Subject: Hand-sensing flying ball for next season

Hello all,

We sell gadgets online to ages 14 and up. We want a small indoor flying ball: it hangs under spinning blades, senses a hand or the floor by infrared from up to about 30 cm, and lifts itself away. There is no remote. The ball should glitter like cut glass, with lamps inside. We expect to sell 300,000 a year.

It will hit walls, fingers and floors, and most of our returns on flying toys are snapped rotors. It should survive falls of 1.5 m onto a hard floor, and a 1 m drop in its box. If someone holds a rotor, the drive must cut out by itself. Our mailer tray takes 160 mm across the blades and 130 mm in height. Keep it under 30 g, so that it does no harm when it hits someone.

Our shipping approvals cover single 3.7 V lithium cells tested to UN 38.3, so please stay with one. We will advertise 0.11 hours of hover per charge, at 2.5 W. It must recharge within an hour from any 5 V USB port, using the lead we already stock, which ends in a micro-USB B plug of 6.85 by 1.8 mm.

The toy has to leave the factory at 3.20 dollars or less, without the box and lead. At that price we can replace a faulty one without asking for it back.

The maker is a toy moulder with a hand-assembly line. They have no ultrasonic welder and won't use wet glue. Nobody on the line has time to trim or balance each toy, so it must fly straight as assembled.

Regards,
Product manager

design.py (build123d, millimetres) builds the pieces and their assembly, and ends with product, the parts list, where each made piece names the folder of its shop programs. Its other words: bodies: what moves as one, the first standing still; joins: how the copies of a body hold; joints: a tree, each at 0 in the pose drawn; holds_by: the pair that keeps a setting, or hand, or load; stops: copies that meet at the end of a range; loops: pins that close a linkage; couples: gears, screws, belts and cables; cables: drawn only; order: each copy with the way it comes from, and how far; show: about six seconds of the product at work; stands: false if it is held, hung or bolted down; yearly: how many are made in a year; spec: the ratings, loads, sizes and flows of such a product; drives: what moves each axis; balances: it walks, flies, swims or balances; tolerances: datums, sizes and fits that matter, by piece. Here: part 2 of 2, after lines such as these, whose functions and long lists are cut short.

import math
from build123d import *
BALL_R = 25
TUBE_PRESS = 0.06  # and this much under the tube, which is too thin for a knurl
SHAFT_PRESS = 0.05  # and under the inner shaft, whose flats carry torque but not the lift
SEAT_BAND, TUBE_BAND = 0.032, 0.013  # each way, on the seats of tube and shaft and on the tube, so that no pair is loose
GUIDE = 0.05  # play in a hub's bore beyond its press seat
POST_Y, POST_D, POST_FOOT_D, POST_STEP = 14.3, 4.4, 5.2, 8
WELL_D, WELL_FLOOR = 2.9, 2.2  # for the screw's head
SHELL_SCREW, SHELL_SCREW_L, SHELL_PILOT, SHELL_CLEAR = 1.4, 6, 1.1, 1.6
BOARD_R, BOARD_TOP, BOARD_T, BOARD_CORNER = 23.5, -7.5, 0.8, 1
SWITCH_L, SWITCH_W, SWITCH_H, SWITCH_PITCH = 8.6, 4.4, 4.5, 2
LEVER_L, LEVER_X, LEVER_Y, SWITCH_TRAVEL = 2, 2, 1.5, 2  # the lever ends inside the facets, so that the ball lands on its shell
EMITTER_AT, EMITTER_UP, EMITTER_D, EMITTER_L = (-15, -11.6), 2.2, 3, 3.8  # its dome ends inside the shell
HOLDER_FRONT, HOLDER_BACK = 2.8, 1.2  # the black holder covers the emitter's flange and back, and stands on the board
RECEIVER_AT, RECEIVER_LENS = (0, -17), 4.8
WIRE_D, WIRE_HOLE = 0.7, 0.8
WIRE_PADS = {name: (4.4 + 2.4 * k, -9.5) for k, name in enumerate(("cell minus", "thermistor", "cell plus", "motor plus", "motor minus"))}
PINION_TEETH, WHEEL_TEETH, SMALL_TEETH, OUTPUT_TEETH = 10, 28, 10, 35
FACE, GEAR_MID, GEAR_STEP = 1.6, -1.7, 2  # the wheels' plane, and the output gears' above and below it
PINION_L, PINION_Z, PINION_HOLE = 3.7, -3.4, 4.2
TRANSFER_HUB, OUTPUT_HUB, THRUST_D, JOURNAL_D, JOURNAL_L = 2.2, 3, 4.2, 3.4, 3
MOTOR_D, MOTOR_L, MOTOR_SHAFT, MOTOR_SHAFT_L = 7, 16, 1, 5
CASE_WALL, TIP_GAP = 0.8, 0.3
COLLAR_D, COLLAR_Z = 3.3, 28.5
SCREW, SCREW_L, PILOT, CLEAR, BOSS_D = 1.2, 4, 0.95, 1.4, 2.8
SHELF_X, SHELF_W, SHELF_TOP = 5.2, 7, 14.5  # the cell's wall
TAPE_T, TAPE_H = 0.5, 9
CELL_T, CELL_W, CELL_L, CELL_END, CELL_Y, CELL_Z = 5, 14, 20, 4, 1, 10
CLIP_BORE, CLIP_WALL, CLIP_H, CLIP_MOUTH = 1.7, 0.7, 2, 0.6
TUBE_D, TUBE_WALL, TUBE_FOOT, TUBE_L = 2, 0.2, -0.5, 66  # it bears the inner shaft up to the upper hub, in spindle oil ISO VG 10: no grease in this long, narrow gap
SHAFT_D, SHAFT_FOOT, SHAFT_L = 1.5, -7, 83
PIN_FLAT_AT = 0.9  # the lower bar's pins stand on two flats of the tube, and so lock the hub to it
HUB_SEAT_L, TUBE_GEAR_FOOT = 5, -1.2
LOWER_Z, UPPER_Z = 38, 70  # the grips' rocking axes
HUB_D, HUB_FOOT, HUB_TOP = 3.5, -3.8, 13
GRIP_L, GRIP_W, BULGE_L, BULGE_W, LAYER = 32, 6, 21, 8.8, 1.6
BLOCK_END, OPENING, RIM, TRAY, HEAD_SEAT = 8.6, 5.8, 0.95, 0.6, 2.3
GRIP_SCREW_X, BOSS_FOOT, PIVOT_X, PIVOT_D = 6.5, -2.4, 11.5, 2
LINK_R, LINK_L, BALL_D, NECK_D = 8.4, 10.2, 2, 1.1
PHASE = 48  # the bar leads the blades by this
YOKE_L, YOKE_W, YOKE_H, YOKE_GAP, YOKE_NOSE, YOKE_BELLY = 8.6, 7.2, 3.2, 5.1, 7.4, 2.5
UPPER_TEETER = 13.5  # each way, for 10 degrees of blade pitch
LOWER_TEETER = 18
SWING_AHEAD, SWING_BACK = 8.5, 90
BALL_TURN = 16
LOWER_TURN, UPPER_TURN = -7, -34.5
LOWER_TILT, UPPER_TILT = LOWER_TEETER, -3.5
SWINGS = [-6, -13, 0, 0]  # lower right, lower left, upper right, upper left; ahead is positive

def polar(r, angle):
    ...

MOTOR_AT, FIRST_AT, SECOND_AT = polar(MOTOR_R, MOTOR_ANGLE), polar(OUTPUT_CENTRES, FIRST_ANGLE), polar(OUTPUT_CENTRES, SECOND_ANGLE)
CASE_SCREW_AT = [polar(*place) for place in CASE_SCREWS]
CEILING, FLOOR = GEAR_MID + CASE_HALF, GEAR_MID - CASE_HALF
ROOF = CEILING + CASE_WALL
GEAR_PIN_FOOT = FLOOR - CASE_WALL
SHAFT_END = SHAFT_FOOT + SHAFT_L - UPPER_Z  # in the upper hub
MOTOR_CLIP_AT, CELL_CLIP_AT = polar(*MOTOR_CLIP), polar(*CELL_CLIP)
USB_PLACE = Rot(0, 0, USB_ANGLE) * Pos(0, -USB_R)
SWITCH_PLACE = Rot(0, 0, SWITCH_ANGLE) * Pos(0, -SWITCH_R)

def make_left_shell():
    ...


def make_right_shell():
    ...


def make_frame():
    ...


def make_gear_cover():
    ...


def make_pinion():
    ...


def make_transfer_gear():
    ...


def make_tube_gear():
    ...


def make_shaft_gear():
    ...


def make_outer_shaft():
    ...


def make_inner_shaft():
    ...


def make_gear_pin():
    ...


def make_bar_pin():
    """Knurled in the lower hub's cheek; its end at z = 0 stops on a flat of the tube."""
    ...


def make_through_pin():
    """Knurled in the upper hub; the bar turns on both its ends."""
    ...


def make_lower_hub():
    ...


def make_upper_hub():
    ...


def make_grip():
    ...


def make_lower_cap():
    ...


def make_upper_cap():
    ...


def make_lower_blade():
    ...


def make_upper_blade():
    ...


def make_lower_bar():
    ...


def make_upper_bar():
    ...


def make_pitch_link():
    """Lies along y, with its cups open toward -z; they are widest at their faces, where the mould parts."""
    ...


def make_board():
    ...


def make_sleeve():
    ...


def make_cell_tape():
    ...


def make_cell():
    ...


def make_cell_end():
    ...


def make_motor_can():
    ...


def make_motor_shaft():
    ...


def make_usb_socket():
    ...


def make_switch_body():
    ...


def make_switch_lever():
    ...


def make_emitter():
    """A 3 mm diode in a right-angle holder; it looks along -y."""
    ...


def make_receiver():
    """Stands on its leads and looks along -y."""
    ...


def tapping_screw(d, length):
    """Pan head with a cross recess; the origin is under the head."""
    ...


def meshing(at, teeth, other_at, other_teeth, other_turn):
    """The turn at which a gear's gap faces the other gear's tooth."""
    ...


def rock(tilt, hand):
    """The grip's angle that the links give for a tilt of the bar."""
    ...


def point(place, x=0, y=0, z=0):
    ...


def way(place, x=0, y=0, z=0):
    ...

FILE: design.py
class Head:
    """The places of one rotor head's pieces."""

    def __init__(self, name, hand, height, teeter, turn, tilt, swings):
        self.name, self.hand, self.teeter, self.tilt, self.swings = name, hand, teeter, tilt, swings
        level = Location((0, 0, BALL_R + height), (0, 0, turn))
        self.hub = level * Rot(0, 0, hand * PHASE)
        self.pivot = self.hub * Pos(0, 0, LINK_L)
        self.bar = self.pivot * Rot(0, tilt, 0)
        self.grip = level * Rot(rock(tilt, hand), 0, 0)
        self.blades = [self.grip * Rot(0, 0, 180 * k) * Pos(PIVOT_X, 0) * Rot(0, 0, hand * swing) for k, swing in enumerate(swings)]
        self.screws = [self.grip * Pos(side * GRIP_SCREW_X, 0, HEAD_SEAT) for side in (1, -1)]
        self.links = []
        for side in (1, -1):
            foot, top = Vector(point(self.grip, y=side * LINK_R)), Vector(point(self.bar * Rot(0, 0, -hand * PHASE), y=side * LINK_R))
            across = (top - foot).cross(Vector(way(level, y=side)))
            self.links.append(Location(Plane(foot, x_dir=across, z_dir=across.cross(top - foot))))


BALL = Location((0, 0, BALL_R), (0, 0, BALL_TURN))
LEFT = BALL * Location(Plane((0, 0, 0), x_dir=(0, -1, 0), z_dir=(-1, 0, 0)))
RIGHT = BALL * Location(Plane.YZ)
BOARD_FACE = LEFT * Pos(0, 0, BOARD_T / 2)
MOTOR = BALL * Location((*MOTOR_AT, ROOF), (180, 0, 0))
CELL = RIGHT * Pos(CELL_Y, CELL_Z, SHELF_X + TAPE_T)
SWITCH = BOARD_FACE * SWITCH_PLACE
EMITTER = BOARD_FACE * Pos(EMITTER_AT)
LOWER = Head("lower", 1, LOWER_Z, LOWER_TEETER, LOWER_TURN, LOWER_TILT, SWINGS[:2])
UPPER = Head("upper", -1, UPPER_Z, UPPER_TEETER, UPPER_TURN, UPPER_TILT, SWINGS[2:])

if __name__ == "__main__":
    tube_turn, shaft_turn = LOWER_TURN + PHASE - BALL_TURN, UPPER_TURN - PHASE - BALL_TURN  # the flats set each hub and its gear alike
    first_turn, second_turn = [meshing(at, SMALL_TEETH, (0, 0), OUTPUT_TEETH, turn) for at, turn in ((FIRST_AT, tube_turn), (SECOND_AT, shaft_turn))]
    transfer_gear, grip, link = make_transfer_gear(), make_grip(), make_pitch_link()
    lower_blade, upper_blade = make_lower_blade(), make_upper_blade()
    screw, shell_screw = tapping_screw(SCREW, SCREW_L), tapping_screw(SHELL_SCREW, SHELL_SCREW_L)
    gear_pin, bar_pin = make_gear_pin(), make_bar_pin()
    assembly = Compound(children=[
        RIGHT * make_right_shell(),  # Right shell-1
        LEFT * make_left_shell(),  # Left shell-1
        *[LEFT * Pos(x, 0, WELL_FLOOR) * shell_screw for x in (-POST_Y, POST_Y)],  # Shell screw
        BALL * make_frame(),  # Frame-1
        BALL * make_gear_cover(),  # Gear cover-1
        *[BALL * Location((*at, FLOOR - CASE_WALL), (180, 0, 0)) * screw for at in CASE_SCREW_AT],  # Cover screw
        *[BALL * Pos(*at, GEAR_PIN_FOOT) * gear_pin for at in (FIRST_AT, SECOND_AT)],  # Gear pin
        MOTOR * make_motor_can(),  # Motor-1
        MOTOR * make_motor_shaft(),  # Motor shaft-1
        BALL * Location((*MOTOR_AT, PINION_Z), (0, 0, meshing(MOTOR_AT, PINION_TEETH, FIRST_AT, WHEEL_TEETH, first_turn))) * make_pinion(),  # Pinion-1
        BALL * Location((*FIRST_AT, GEAR_MID), (0, 0, first_turn)) * transfer_gear,  # Transfer gear-1
        BALL * Location((*SECOND_AT, GEAR_MID), (0, 0, second_turn)) * Rot(180, 0, 0) * transfer_gear,  # Transfer gear-2
        BALL * Location((0, 0, GEAR_MID + GEAR_STEP), (0, 0, tube_turn)) * make_tube_gear(),  # Tube gear-1
        BALL * Location((0, 0, GEAR_MID - GEAR_STEP), (0, 0, shaft_turn)) * make_shaft_gear(),  # Shaft gear-1
        BALL * Location((0, 0, TUBE_FOOT), (0, 0, tube_turn)) * make_outer_shaft(),  # Outer shaft-1
        BALL * Location((0, 0, SHAFT_FOOT), (0, 0, shaft_turn)) * make_inner_shaft(),  # Inner shaft-1
        LOWER.hub * make_lower_hub(),  # Lower hub-1
        UPPER.hub * make_upper_hub(),  # Upper hub-1
        *[head.grip * grip for head in (LOWER, UPPER)],  # Grip
        LOWER.grip * make_lower_cap(),  # Lower cap-1
        UPPER.grip * make_upper_cap(),  # Upper cap-1
        *[place * screw for place in LOWER.screws + UPPER.screws],  # Grip screw
        *[place * lower_blade for place in LOWER.blades],  # Lower blade
        *[place * upper_blade for place in UPPER.blades],  # Upper blade
        LOWER.bar * make_lower_bar(),  # Lower bar-1
        UPPER.bar * make_upper_bar(),  # Upper bar-1
        *[LOWER.pivot * Rot(-90 * side, 0, 0) * Pos(0, 0, PIN_FLAT_AT) * bar_pin for side in (1, -1)],  # Bar pin
        UPPER.pivot * Rot(90, 0, 0) * Pos(0, 0, -YOKE_W / 2) * make_through_pin(),  # Through pin-1
        *[place * link for place in LOWER.links + UPPER.links],  # Pitch link
        RIGHT * Pos(0, CELL_Z, SHELF_X) * make_cell_tape(),  # Cell tape-1
        CELL * make_cell(),  # Cell-1
        CELL * make_cell_end(),  # Cell protection-1
        LEFT * Pos(0, 0, -BOARD_T / 2) * make_board(),  # Board-1
        BOARD_FACE * USB_PLACE * make_usb_socket(),  # USB socket-1
        SWITCH * make_switch_body(),  # Switch-1
        SWITCH * make_switch_lever(),  # Switch lever-1
        EMITTER * make_emitter(),  # Infrared emitter-1
        EMITTER * Location((0, -HOLDER_FRONT, EMITTER_UP), (90, 0, 0)) * make_sleeve(),  # Sleeve-1
        LEFT * Location((*RECEIVER_AT, -BOARD_T / 2), (0, 180, 0)) * make_receiver(),  # Infrared receiver-1
    ])


# ---------------------------------------------------------------- product

def made(folder, material, finish):
    return {"folder": folder, "material": material, "finish": finish}


def gauged(d, z, band):
    """A round about the piece's z axis that is gauged to this much each way."""
    return {"features": [{"at": [0, -d / 2, z], "size": [-band, band]}]}


def head_pieces(head):
    """The copies of one head: its hub, grip, cap, bar, its pin or pins, and its pairs of blades, screws and links."""
    name, n = head.name.capitalize(), 1 if head is LOWER else 2
    pair = lambda piece, first: [f"{piece}-{first}", f"{piece}-{first + 1}"]
    return dict(hub=f"{name} hub-1", grip=f"Grip-{n}", cap=f"{name} cap-1", bar=f"{name} bar-1", blades=pair(f"{name} blade", 1),
                screws=pair("Grip screw", 2 * n - 1), pins=pair("Bar pin", 1) if head is LOWER else ["Through pin-1"], links=pair("Pitch link", 2 * n - 1))


bodies, joints, stops, loops, joins, grip_steps, bar_steps = {}, [], [], [], [], {}, {}
for head in (LOWER, UPPER):
    name, copies = head.name, head_pieces(head)
    bodies[f"{name} grip"] = [copies["grip"], copies["cap"], *copies["screws"]]
    bodies[f"{name} bar"] = [copies["bar"]]
    teeter = [-head.teeter - head.tilt, head.teeter - head.tilt]
    joints += [{"name": f"{name} teeter", "type": "hinge", "on": f"{name} rotor", "moves": f"{name} bar", "at": point(head.pivot), "axis": way(head.pivot, y=1), "range": teeter,
                "holds_by": "load", "after": {"lower rotor": 0}},  # balanced and free; in flight its spin holds it
               {"name": f"{name} pitch", "type": "hinge", "on": f"{name} rotor", "moves": f"{name} grip", "at": point(head.grip), "axis": way(head.grip, x=1)}]
    stops += [{"joint": f"{name} teeter", "at": end, "between": [copies["bar"], copies["hub"]]} for end in teeter]
    joins += [[pin, copies["hub"], "press"] for pin in copies["pins"]]
    joins += [[rod, copies["grip"], "snap"] for rod in copies["links"]]  # and likewise on the bar
    for k in (0, 1):
        blade, rod = f"{name} blade {k + 1}", f"{name} link {k + 1}"
        bodies[blade], bodies[rod] = [copies["blades"][k]], [copies["links"][k]]
        swing = [-SWING_BACK - head.swings[k], SWING_AHEAD - head.swings[k]]
        joints += [{"name": f"{name} swing {k + 1}", "type": "hinge", "on": f"{name} grip", "moves": blade, "at": point(head.blades[k], z=LAYER / 2), "axis": way(head.grip, z=head.hand), "range": swing, "holds_by": "load"},  # flung straight in flight
                   {"name": f"{name} ball {k + 1}", "type": "ball", "on": f"{name} grip", "moves": rod, "at": point(head.links[k]), "axis": way(head.links[k], z=1)}]
        stops += [{"joint": f"{name} swing {k + 1}", "at": end, "between": [copies["blades"][k], copies[stop]]} for end, stop in zip(swing, ("grip", "cap"))]
        loops.append({"between": [rod, f"{name} bar"], "type": "ball", "at": point(head.links[k], y=LINK_L), "axis": way(head.links[k], z=1)})
    above = way(head.grip, z=1)
    grip_steps[name] = [
        {"put": [copies["grip"]]},
        {"put": [copies["hub"]], "from": above, "travel": 10},
        {"put": copies["blades"], "from": above, "travel": 6},
        {"put": [copies["cap"]], "path": [[0, 0, 2], [-1.5 * LAYER * above[0], -1.5 * LAYER * above[1], 0], [0, 0, 16]]},
        {"put": copies["screws"], "from": above, "travel": 8}]
    bar_steps[name] = [
        {"put": [copies["bar"]], "from": [0, 0, 1], "travel": 25},
        *[{"put": [pin], "from": way(head.pivot, y=side), "travel": 12} for pin, side in zip(copies["pins"], (1, -1))],
        *[{"put": [rod], "from": way(place, z=1), "travel": 5} for rod, place in zip(copies["links"], head.links)]]

MAST, BELOW, FROM_LEFT, FROM_RIGHT = [0, 0, 1], [0, 0, -1], way(LEFT, z=1), way(RIGHT, z=1)
MOTOR_NAME = "coreless motor 7 x 16, knurled shaft 1, 3.7 V, 46000 rpm, clockwise seen from the shaft's end with plus on white"
CELL_NAME = "lithium polymer pouch cell 501420, 3.7 V, 75 mAh, 20C discharge, 2C charge, with protection board and 10k NTC thermistor, three leads"
SWITCH_NAME = "slide switch SPDT, 8.6 x 4.4, 2 mm travel, lever 2, right angle, 12 V 0.1 A, pins clipped"


def wire(finish, *path):
    """A lead through points (x, y, z, direction) of the ball's frame."""
    return {"d": WIRE_D, "finish": finish, "through": [["ball", point(BALL, *at), way(BALL, *heading)] for at, heading in path]}


def pad(name):
    """Where a lead enters the board's left face."""
    x, y = WIRE_PADS[name]
    return (-BOARD_T / 2, -x, y), (1, 0, 0)


def clipped(at, angle):
    """A lead's way down through a clip, at this angle about the clip's middle."""
    x, y = polar((CLIP_BORE - WIRE_D) / 2 - GUIDE, angle)
    return [((at[0] + x, at[1] + y, z), (0, 0, -1)) for z in (FLOOR + CLIP_H, FLOOR)]


def flight(turn, lower_tilt, upper_tilt):
    return {"lower rotor": turn, "lower teeter": lower_tilt - LOWER_TILT, "upper teeter": upper_tilt - UPPER_TILT}


MOTOR_TOP = ROOF + MOTOR_L - 0.4
CELL_X, CELL_FRONT, CELL_FOOT = SHELF_X + TAPE_T + CELL_T / 2, CELL_Y - CELL_L / 2, CELL_Z - CELL_W / 2

product = {
    "name": "Infrared induction flying ball",
    "yearly": 300000,
    "pieces": {
        "Right shell": made("right_shell", "ABS", "clear"),  # the clear grade, MABS
        "Left shell": made("left_shell", "ABS", "clear"),
        "Frame": made("frame", "PA6", "black plastic"),
        "Gear cover": made("gear_cover", "PA6", "black plastic"),
        "Pinion": made("pinion", "acetal (POM)", "white plastic"),
        "Transfer gear": made("transfer_gear", "PA6", "white plastic"),
        "Tube gear": made("tube_gear", "acetal (POM)", "white plastic"),
        "Shaft gear": made("shaft_gear", "acetal (POM)", "white plastic"),
        "Outer shaft": made("outer_shaft", "stainless steel 304", "stainless steel"),
        "Inner shaft": made("inner_shaft", "spring steel", "steel"),
        "Gear pin": made("gear_pin", "stainless steel 304", "stainless steel"),
        "Bar pin": made("bar_pin", "stainless steel 304", "stainless steel"),
        "Through pin": made("through_pin", "stainless steel 304", "stainless steel"),
        "Lower hub": made("lower_hub", "acetal (POM)", "black plastic"),
        "Upper hub": made("upper_hub", "acetal (POM)", "black plastic"),
        "Grip": made("grip", "PA6", "black plastic"),
        "Lower cap": made("lower_cap", "PA6", "black plastic"),
        "Upper cap": made("upper_cap", "PA6", "black plastic"),
        "Lower blade": made("lower_blade", "PP", "white plastic"),
        "Upper blade": made("upper_blade", "PP", "white plastic"),
        "Lower bar": made("lower_bar", "PA6", "black plastic"),
        "Upper bar": made("upper_bar", "PA6", "black plastic"),
        "Pitch link": made("pitch_link", "acetal (POM)", "black plastic"),
        "Board": made("board", "FR4", "#1f7a8c plastic"),
        "Sleeve": made("sleeve", "silicone", "black rubber"),
        "Cell tape": made("cell_tape", "foam", "black plastic"),
        "Shell screw": {"bought": f"TAPPING {SHELL_SCREW}x{SHELL_SCREW_L}"},
        "Cover screw": {"bought": f"TAPPING {SCREW}x{SCREW_L}"},
        "Grip screw": {"bought": f"TAPPING {SCREW}x{SCREW_L}"},
        "Motor": {"bought": MOTOR_NAME, "material": "steel, nickel plated", "finish": "nickel", "grams": 2.5},
        "Motor shaft": {"bought": MOTOR_NAME, "material": "stainless steel", "finish": "steel", "grams": 0.15},
        "Cell": {"bought": CELL_NAME, "material": "foil pouch, lithium polymer", "finish": "silver foil", "grams": 1.9},
        "Cell protection": {"bought": CELL_NAME, "material": "circuit board under polyimide tape", "finish": "#f5c028 plastic", "grams": 0.3},
        "USB socket": {"bought": "micro-USB B receptacle, 5 V 1.8 A", "material": "stainless steel", "finish": "nickel", "grams": 0.2},
        "Switch": {"bought": SWITCH_NAME, "material": "zinc steel", "finish": "zinc steel", "grams": 0.4},
        "Switch lever": {"bought": SWITCH_NAME, "material": "pom", "finish": "black plastic", "grams": 0.04},
        "Infrared emitter": {"bought": "infrared LED 3 mm, 940 nm, 20 mA, 0.03 W, in a black right-angle holder", "material": "epoxy", "finish": "black plastic", "grams": 0.15},
        "Infrared receiver": {"bought": "infrared receiver TSOP38438, 38 kHz, 2.5 to 5.5 V", "material": "epoxy", "finish": "black plastic", "grams": 0.25},
    },
    "bodies": {
        "ball": ["Right shell-1", "Left shell-1", "Frame-1"],
        "lower rotor": ["Outer shaft-1", "Tube gear-1", "Lower hub-1", "Bar pin-1", "Bar pin-2"],
        "upper rotor": ["Inner shaft-1", "Shaft gear-1", "Upper hub-1", "Through pin-1"],
        "motor rotor": ["Motor shaft-1", "Pinion-1"],
        "first transfer": ["Transfer gear-1"],
        "second transfer": ["Transfer gear-2"],
        "switch lever": ["Switch lever-1"],
        **bodies,
    },
    "joins": joins + [
        ["Motor-1", "Frame-1", "press"], ["Pinion-1", "Motor shaft-1", "press"], ["Gear pin-1", "Frame-1", "press"], ["Gear pin-2", "Frame-1", "press"],
        ["Tube gear-1", "Outer shaft-1", "press"], ["Lower hub-1", "Outer shaft-1", "press"], ["Shaft gear-1", "Inner shaft-1", "press"], ["Upper hub-1", "Inner shaft-1", "press"],
        ["Cell tape-1", "Frame-1", "glue"], ["Cell-1", "Cell tape-1", "glue"],
        ["Cell protection-1", "Cell-1", "glue"],  # the cell's maker welds it to the tabs and tapes it over
        ["Sleeve-1", "Infrared emitter-1", "press"],
        *[[part, "Board-1", "solder"] for part in ("USB socket-1", "Switch-1", "Infrared emitter-1", "Infrared receiver-1")],
    ],
    "joints": [
        {"name": "lower rotor", "type": "hinge", "on": "ball", "moves": "lower rotor", "at": point(BALL, z=COLLAR_Z - 2), "axis": MAST},
        {"name": "upper rotor", "type": "hinge", "on": "ball", "moves": "upper rotor", "at": point(BALL, z=FLOOR), "axis": MAST},
        {"name": "motor", "type": "hinge", "on": "ball", "moves": "motor rotor", "at": point(MOTOR), "axis": MAST},
        {"name": "first transfer", "type": "hinge", "on": "ball", "moves": "first transfer", "at": point(BALL, *FIRST_AT, GEAR_MID), "axis": MAST},
        {"name": "second transfer", "type": "hinge", "on": "ball", "moves": "second transfer", "at": point(BALL, *SECOND_AT, GEAR_MID), "axis": MAST},
        {"name": "switch", "type": "slide", "on": "ball", "moves": "switch lever", "at": point(SWITCH, z=SWITCH_W / 2), "axis": way(SWITCH, x=1), "range": [0, SWITCH_TRAVEL], "holds_by": ["Switch lever-1", "Switch-1"]},
        *joints,
    ],
    "stops": stops + [{"joint": "switch", "at": end, "between": ["Switch lever-1", "Switch-1"]} for end in (0, SWITCH_TRAVEL)],
    "loops": loops,
    "couples": [
        {"follows": "first transfer", "drive": "lower rotor", "ratio": -OUTPUT_TEETH / SMALL_TEETH, "between": ["Transfer gear-1", "Tube gear-1"]},
        {"follows": "motor", "drive": "first transfer", "ratio": -WHEEL_TEETH / PINION_TEETH, "between": ["Pinion-1", "Transfer gear-1"]},
        {"follows": "second transfer", "drive": "first transfer", "ratio": -1, "between": ["Transfer gear-2", "Transfer gear-1"]},
        {"follows": "upper rotor", "drive": "second transfer", "ratio": -SMALL_TEETH / OUTPUT_TEETH, "between": ["Shaft gear-1", "Transfer gear-2"]},
    ],
    # For both rotors together, 0.75 mN m per ampere x 9.8 x 0.85 for the greased train: 0.8 A rated, 1.5 A peak.
    # By calculation, hover takes 4.5 mN m at 2,500 rpm; a full cell gives 3,050 rpm and a thrust of 1.4 times the weight.
    "drives": [{"joint": "lower rotor", "by": ["Motor-1", "Motor shaft-1"], "rated": 0.0046, "peak": 0.0089, "speed": 18300, "brake": False}],
    "tolerances": {
        "Upper hub": gauged(SHAFT_D - SHAFT_PRESS, SHAFT_END - HUB_SEAT_L / 2, SEAT_BAND),
        "Shaft gear": gauged(SHAFT_D - SHAFT_PRESS, 0, SEAT_BAND),
        "Lower hub": gauged(TUBE_D - TUBE_PRESS, HUB_FOOT + HUB_SEAT_L / 2, SEAT_BAND),
        "Tube gear": gauged(TUBE_D - TUBE_PRESS, JOURNAL_L, SEAT_BAND),
        "Outer shaft": gauged(TUBE_D, TUBE_L / 2, TUBE_BAND),
    },
    "balances": True,
    "stands": False,
    # Rails: VBUS, 5 V 0.15 A from the USB socket to the charger and its lamp; VBAT, 3.7 V 1.5 A peak from the cell (red and black leads);
    # VCC, VBAT behind the power transistor that the slide switch works. The switch cuts motor, lamps and sensor.
    # Charger: 138 mA, 1.8 C, with a timer; it reads the cell's thermistor (yellow lead) and waits while the cell is over 45 or under 0 C.
    # Motor: VCC and the low-side transistor Q1 with its stall shunt (white and black leads), 0.78 A in hover,
    # for which the cell gives 0.68 A. The controller's program has to ramp it up, and cut it at a stall, at a flat cell and while it senses VBUS.
    # Emitter, receiver and the four lamps sit on the board, at the controller's pins.
    "cables": [
        wire("black pvc", ((MOTOR_AT[0] - 1, MOTOR_AT[1] + 1, MOTOR_TOP), (0, 0, 1)), ((-7.6, -5.6, 20.6), (-1, 0, 0)), ((-10.1, -5.9, 18), (0, -0.1, -1)),
             *clipped(MOTOR_CLIP_AT, 125), ((-9, -10.4, -11.5), (0.6, -1, -0.2)), pad("motor minus")),
        wire("white pvc", ((MOTOR_AT[0] - 1, MOTOR_AT[1] - 1, MOTOR_TOP), (0, 0, 1)), ((-7.6, -7.6, 20.6), (-1, 0, 0)), ((-10.1, -7.7, 18), (0, 0, -1)),
             *clipped(MOTOR_CLIP_AT, 305), ((-7, -10, -9), (1, -0.6, -0.2)), pad("motor plus")),
        wire("red pvc", ((CELL_X, CELL_FRONT + 0.8, CELL_FOOT), (0, 0, -1)), *clipped(CELL_CLIP_AT, 270), ((3.4, -11, -7.2), (-0.5, -1, 0.1)), ((0, -14, -6.1), (-1, -0.5, 0.2)),
             ((-8, -16, -4), (-1, 0.1, 0)), ((-13, -12, -7), (0, 1, -1)), ((-9, -8.4, -12.8), (1, 0.2, -0.2)), pad("cell plus")),
        wire("yellow pvc", ((CELL_X, CELL_FRONT + 2, CELL_FOOT), (0, 0, -1)), *clipped(CELL_CLIP_AT, 30), ((1, -6.2, -6.9), (-1, 0, 0)), ((-4, -5.4, -7.2), (-1, 0, -0.3)),
             ((-6, -5.9, -9.4), (0, -0.3, -1)), ((-3.8, -6.6, -11), (1, -0.1, 0.3)), pad("thermistor")),
        wire("black pvc", ((CELL_X, CELL_FRONT + 3.2, CELL_FOOT), (0, 0, -1)), *clipped(CELL_CLIP_AT, 150), ((1, -5, -6.9), (-1, 0.4, 0)), ((-4, -3, -7.2), (-1, 0.2, -0.3)),
             ((-6, -3.3, -9.4), (0, -0.3, -1)), ((-3.8, -4.1, -11), (1, -0.1, 0.3)), pad("cell minus")),
    ],
    # Each press on the mast has its anvil on the bare end of the tube or shaft, and its ram on a bare hub.
    "order": [
        {"group": "motor", "steps": [{"put": ["Motor-1", "Motor shaft-1"]}, {"put": ["Pinion-1"], "from": BELOW, "travel": 6}]},
        {"group": "shaft", "steps": [{"put": ["Inner shaft-1"]}, {"put": ["Shaft gear-1"], "from": BELOW, "travel": 8}]},
        {"group": "lower head", "steps": [
            *grip_steps["lower"],
            {"put": ["Outer shaft-1"], "from": BELOW, "travel": 35},  # clocked by its foot, to the floor of the hollow tool on the hub's top
            *bar_steps["lower"]]},
        {"group": "upper head", "steps": grip_steps["upper"]},
        {"group": "core", "steps": [
            {"put": ["Frame-1"]},
            {"put": ["Gear pin-1", "Gear pin-2"], "from": BELOW, "travel": 12},
            {"put": ["@motor"], "from": MAST, "travel": 35},
            {"put": ["@lower head"], "from": MAST, "travel": 35},
            {"put": ["Tube gear-1"], "from": BELOW, "travel": 12},
            {"put": ["Transfer gear-1"], "from": BELOW, "travel": 10},
            {"put": ["Transfer gear-2"], "from": BELOW, "travel": 10},
            {"put": ["@shaft"], "from": BELOW, "travel": 85},  # it goes in oiled, and free of the train's grease
            {"put": ["Gear cover-1"], "from": BELOW, "travel": 5},
            {"put": ["Cover screw-1", "Cover screw-2"], "from": BELOW, "travel": 8},
            {"put": ["@upper head"], "from": MAST, "travel": 20},
            *bar_steps["upper"],
            {"put": ["Cell tape-1"], "from": FROM_RIGHT, "travel": 8},
            {"put": ["Cell-1", "Cell protection-1"], "from": FROM_RIGHT, "travel": 10}]},
        {"group": "board", "steps": [
            {"put": ["Board-1"]},
            {"put": ["USB socket-1"], "from": FROM_LEFT, "travel": 5},
            {"put": ["Switch-1", "Switch lever-1"], "from": FROM_LEFT, "travel": 5},
            {"put": ["Infrared emitter-1"], "from": FROM_LEFT, "travel": 5},
            {"put": ["Infrared receiver-1"], "from": FROM_RIGHT, "travel": 5},
            {"put": ["Sleeve-1"], "from": BELOW, "travel": 10}]},
        {"put": ["Right shell-1"]},  # open side up, in a nest that has a rest for the mast; all that follows comes from above
        {"put": ["@board"], "from": FROM_LEFT, "travel": 15},
        {"put": ["@core"], "from": FROM_LEFT, "travel": 25},  # its five leads are then soldered into the board's upper face, the cell's plus last
        {"put": ["Left shell-1"], "from": FROM_LEFT, "travel": 20},
        {"put": ["Shell screw-1", "Shell screw-2"], "from": FROM_LEFT, "travel": 28},
    ],
    "show": [
        {"move": {"switch": SWITCH_TRAVEL, **flight(0, LOWER_TILT, UPPER_TILT)}, "seconds": 0.4},
        {"light": True, "seconds": 0.3},
        {"move": {**flight(0, 0, 0), "lower swing 1": -SWINGS[0], "lower swing 2": -SWINGS[1]}, "seconds": 0.7},
        {"move": flight(720, 0, 0), "seconds": 1.8, "steady": True},
        {"move": flight(1080, -10, 12), "seconds": 0.8, "steady": True},
        {"move": flight(1440, 10, -12), "seconds": 0.8, "steady": True},
        {"move": flight(2160, 0, 0), "seconds": 1.4, "steady": True},
    ],
    "spec": {"grams": 24, "volts": 3.7, "watts": 2.5, "run_hours": 0.11},
}
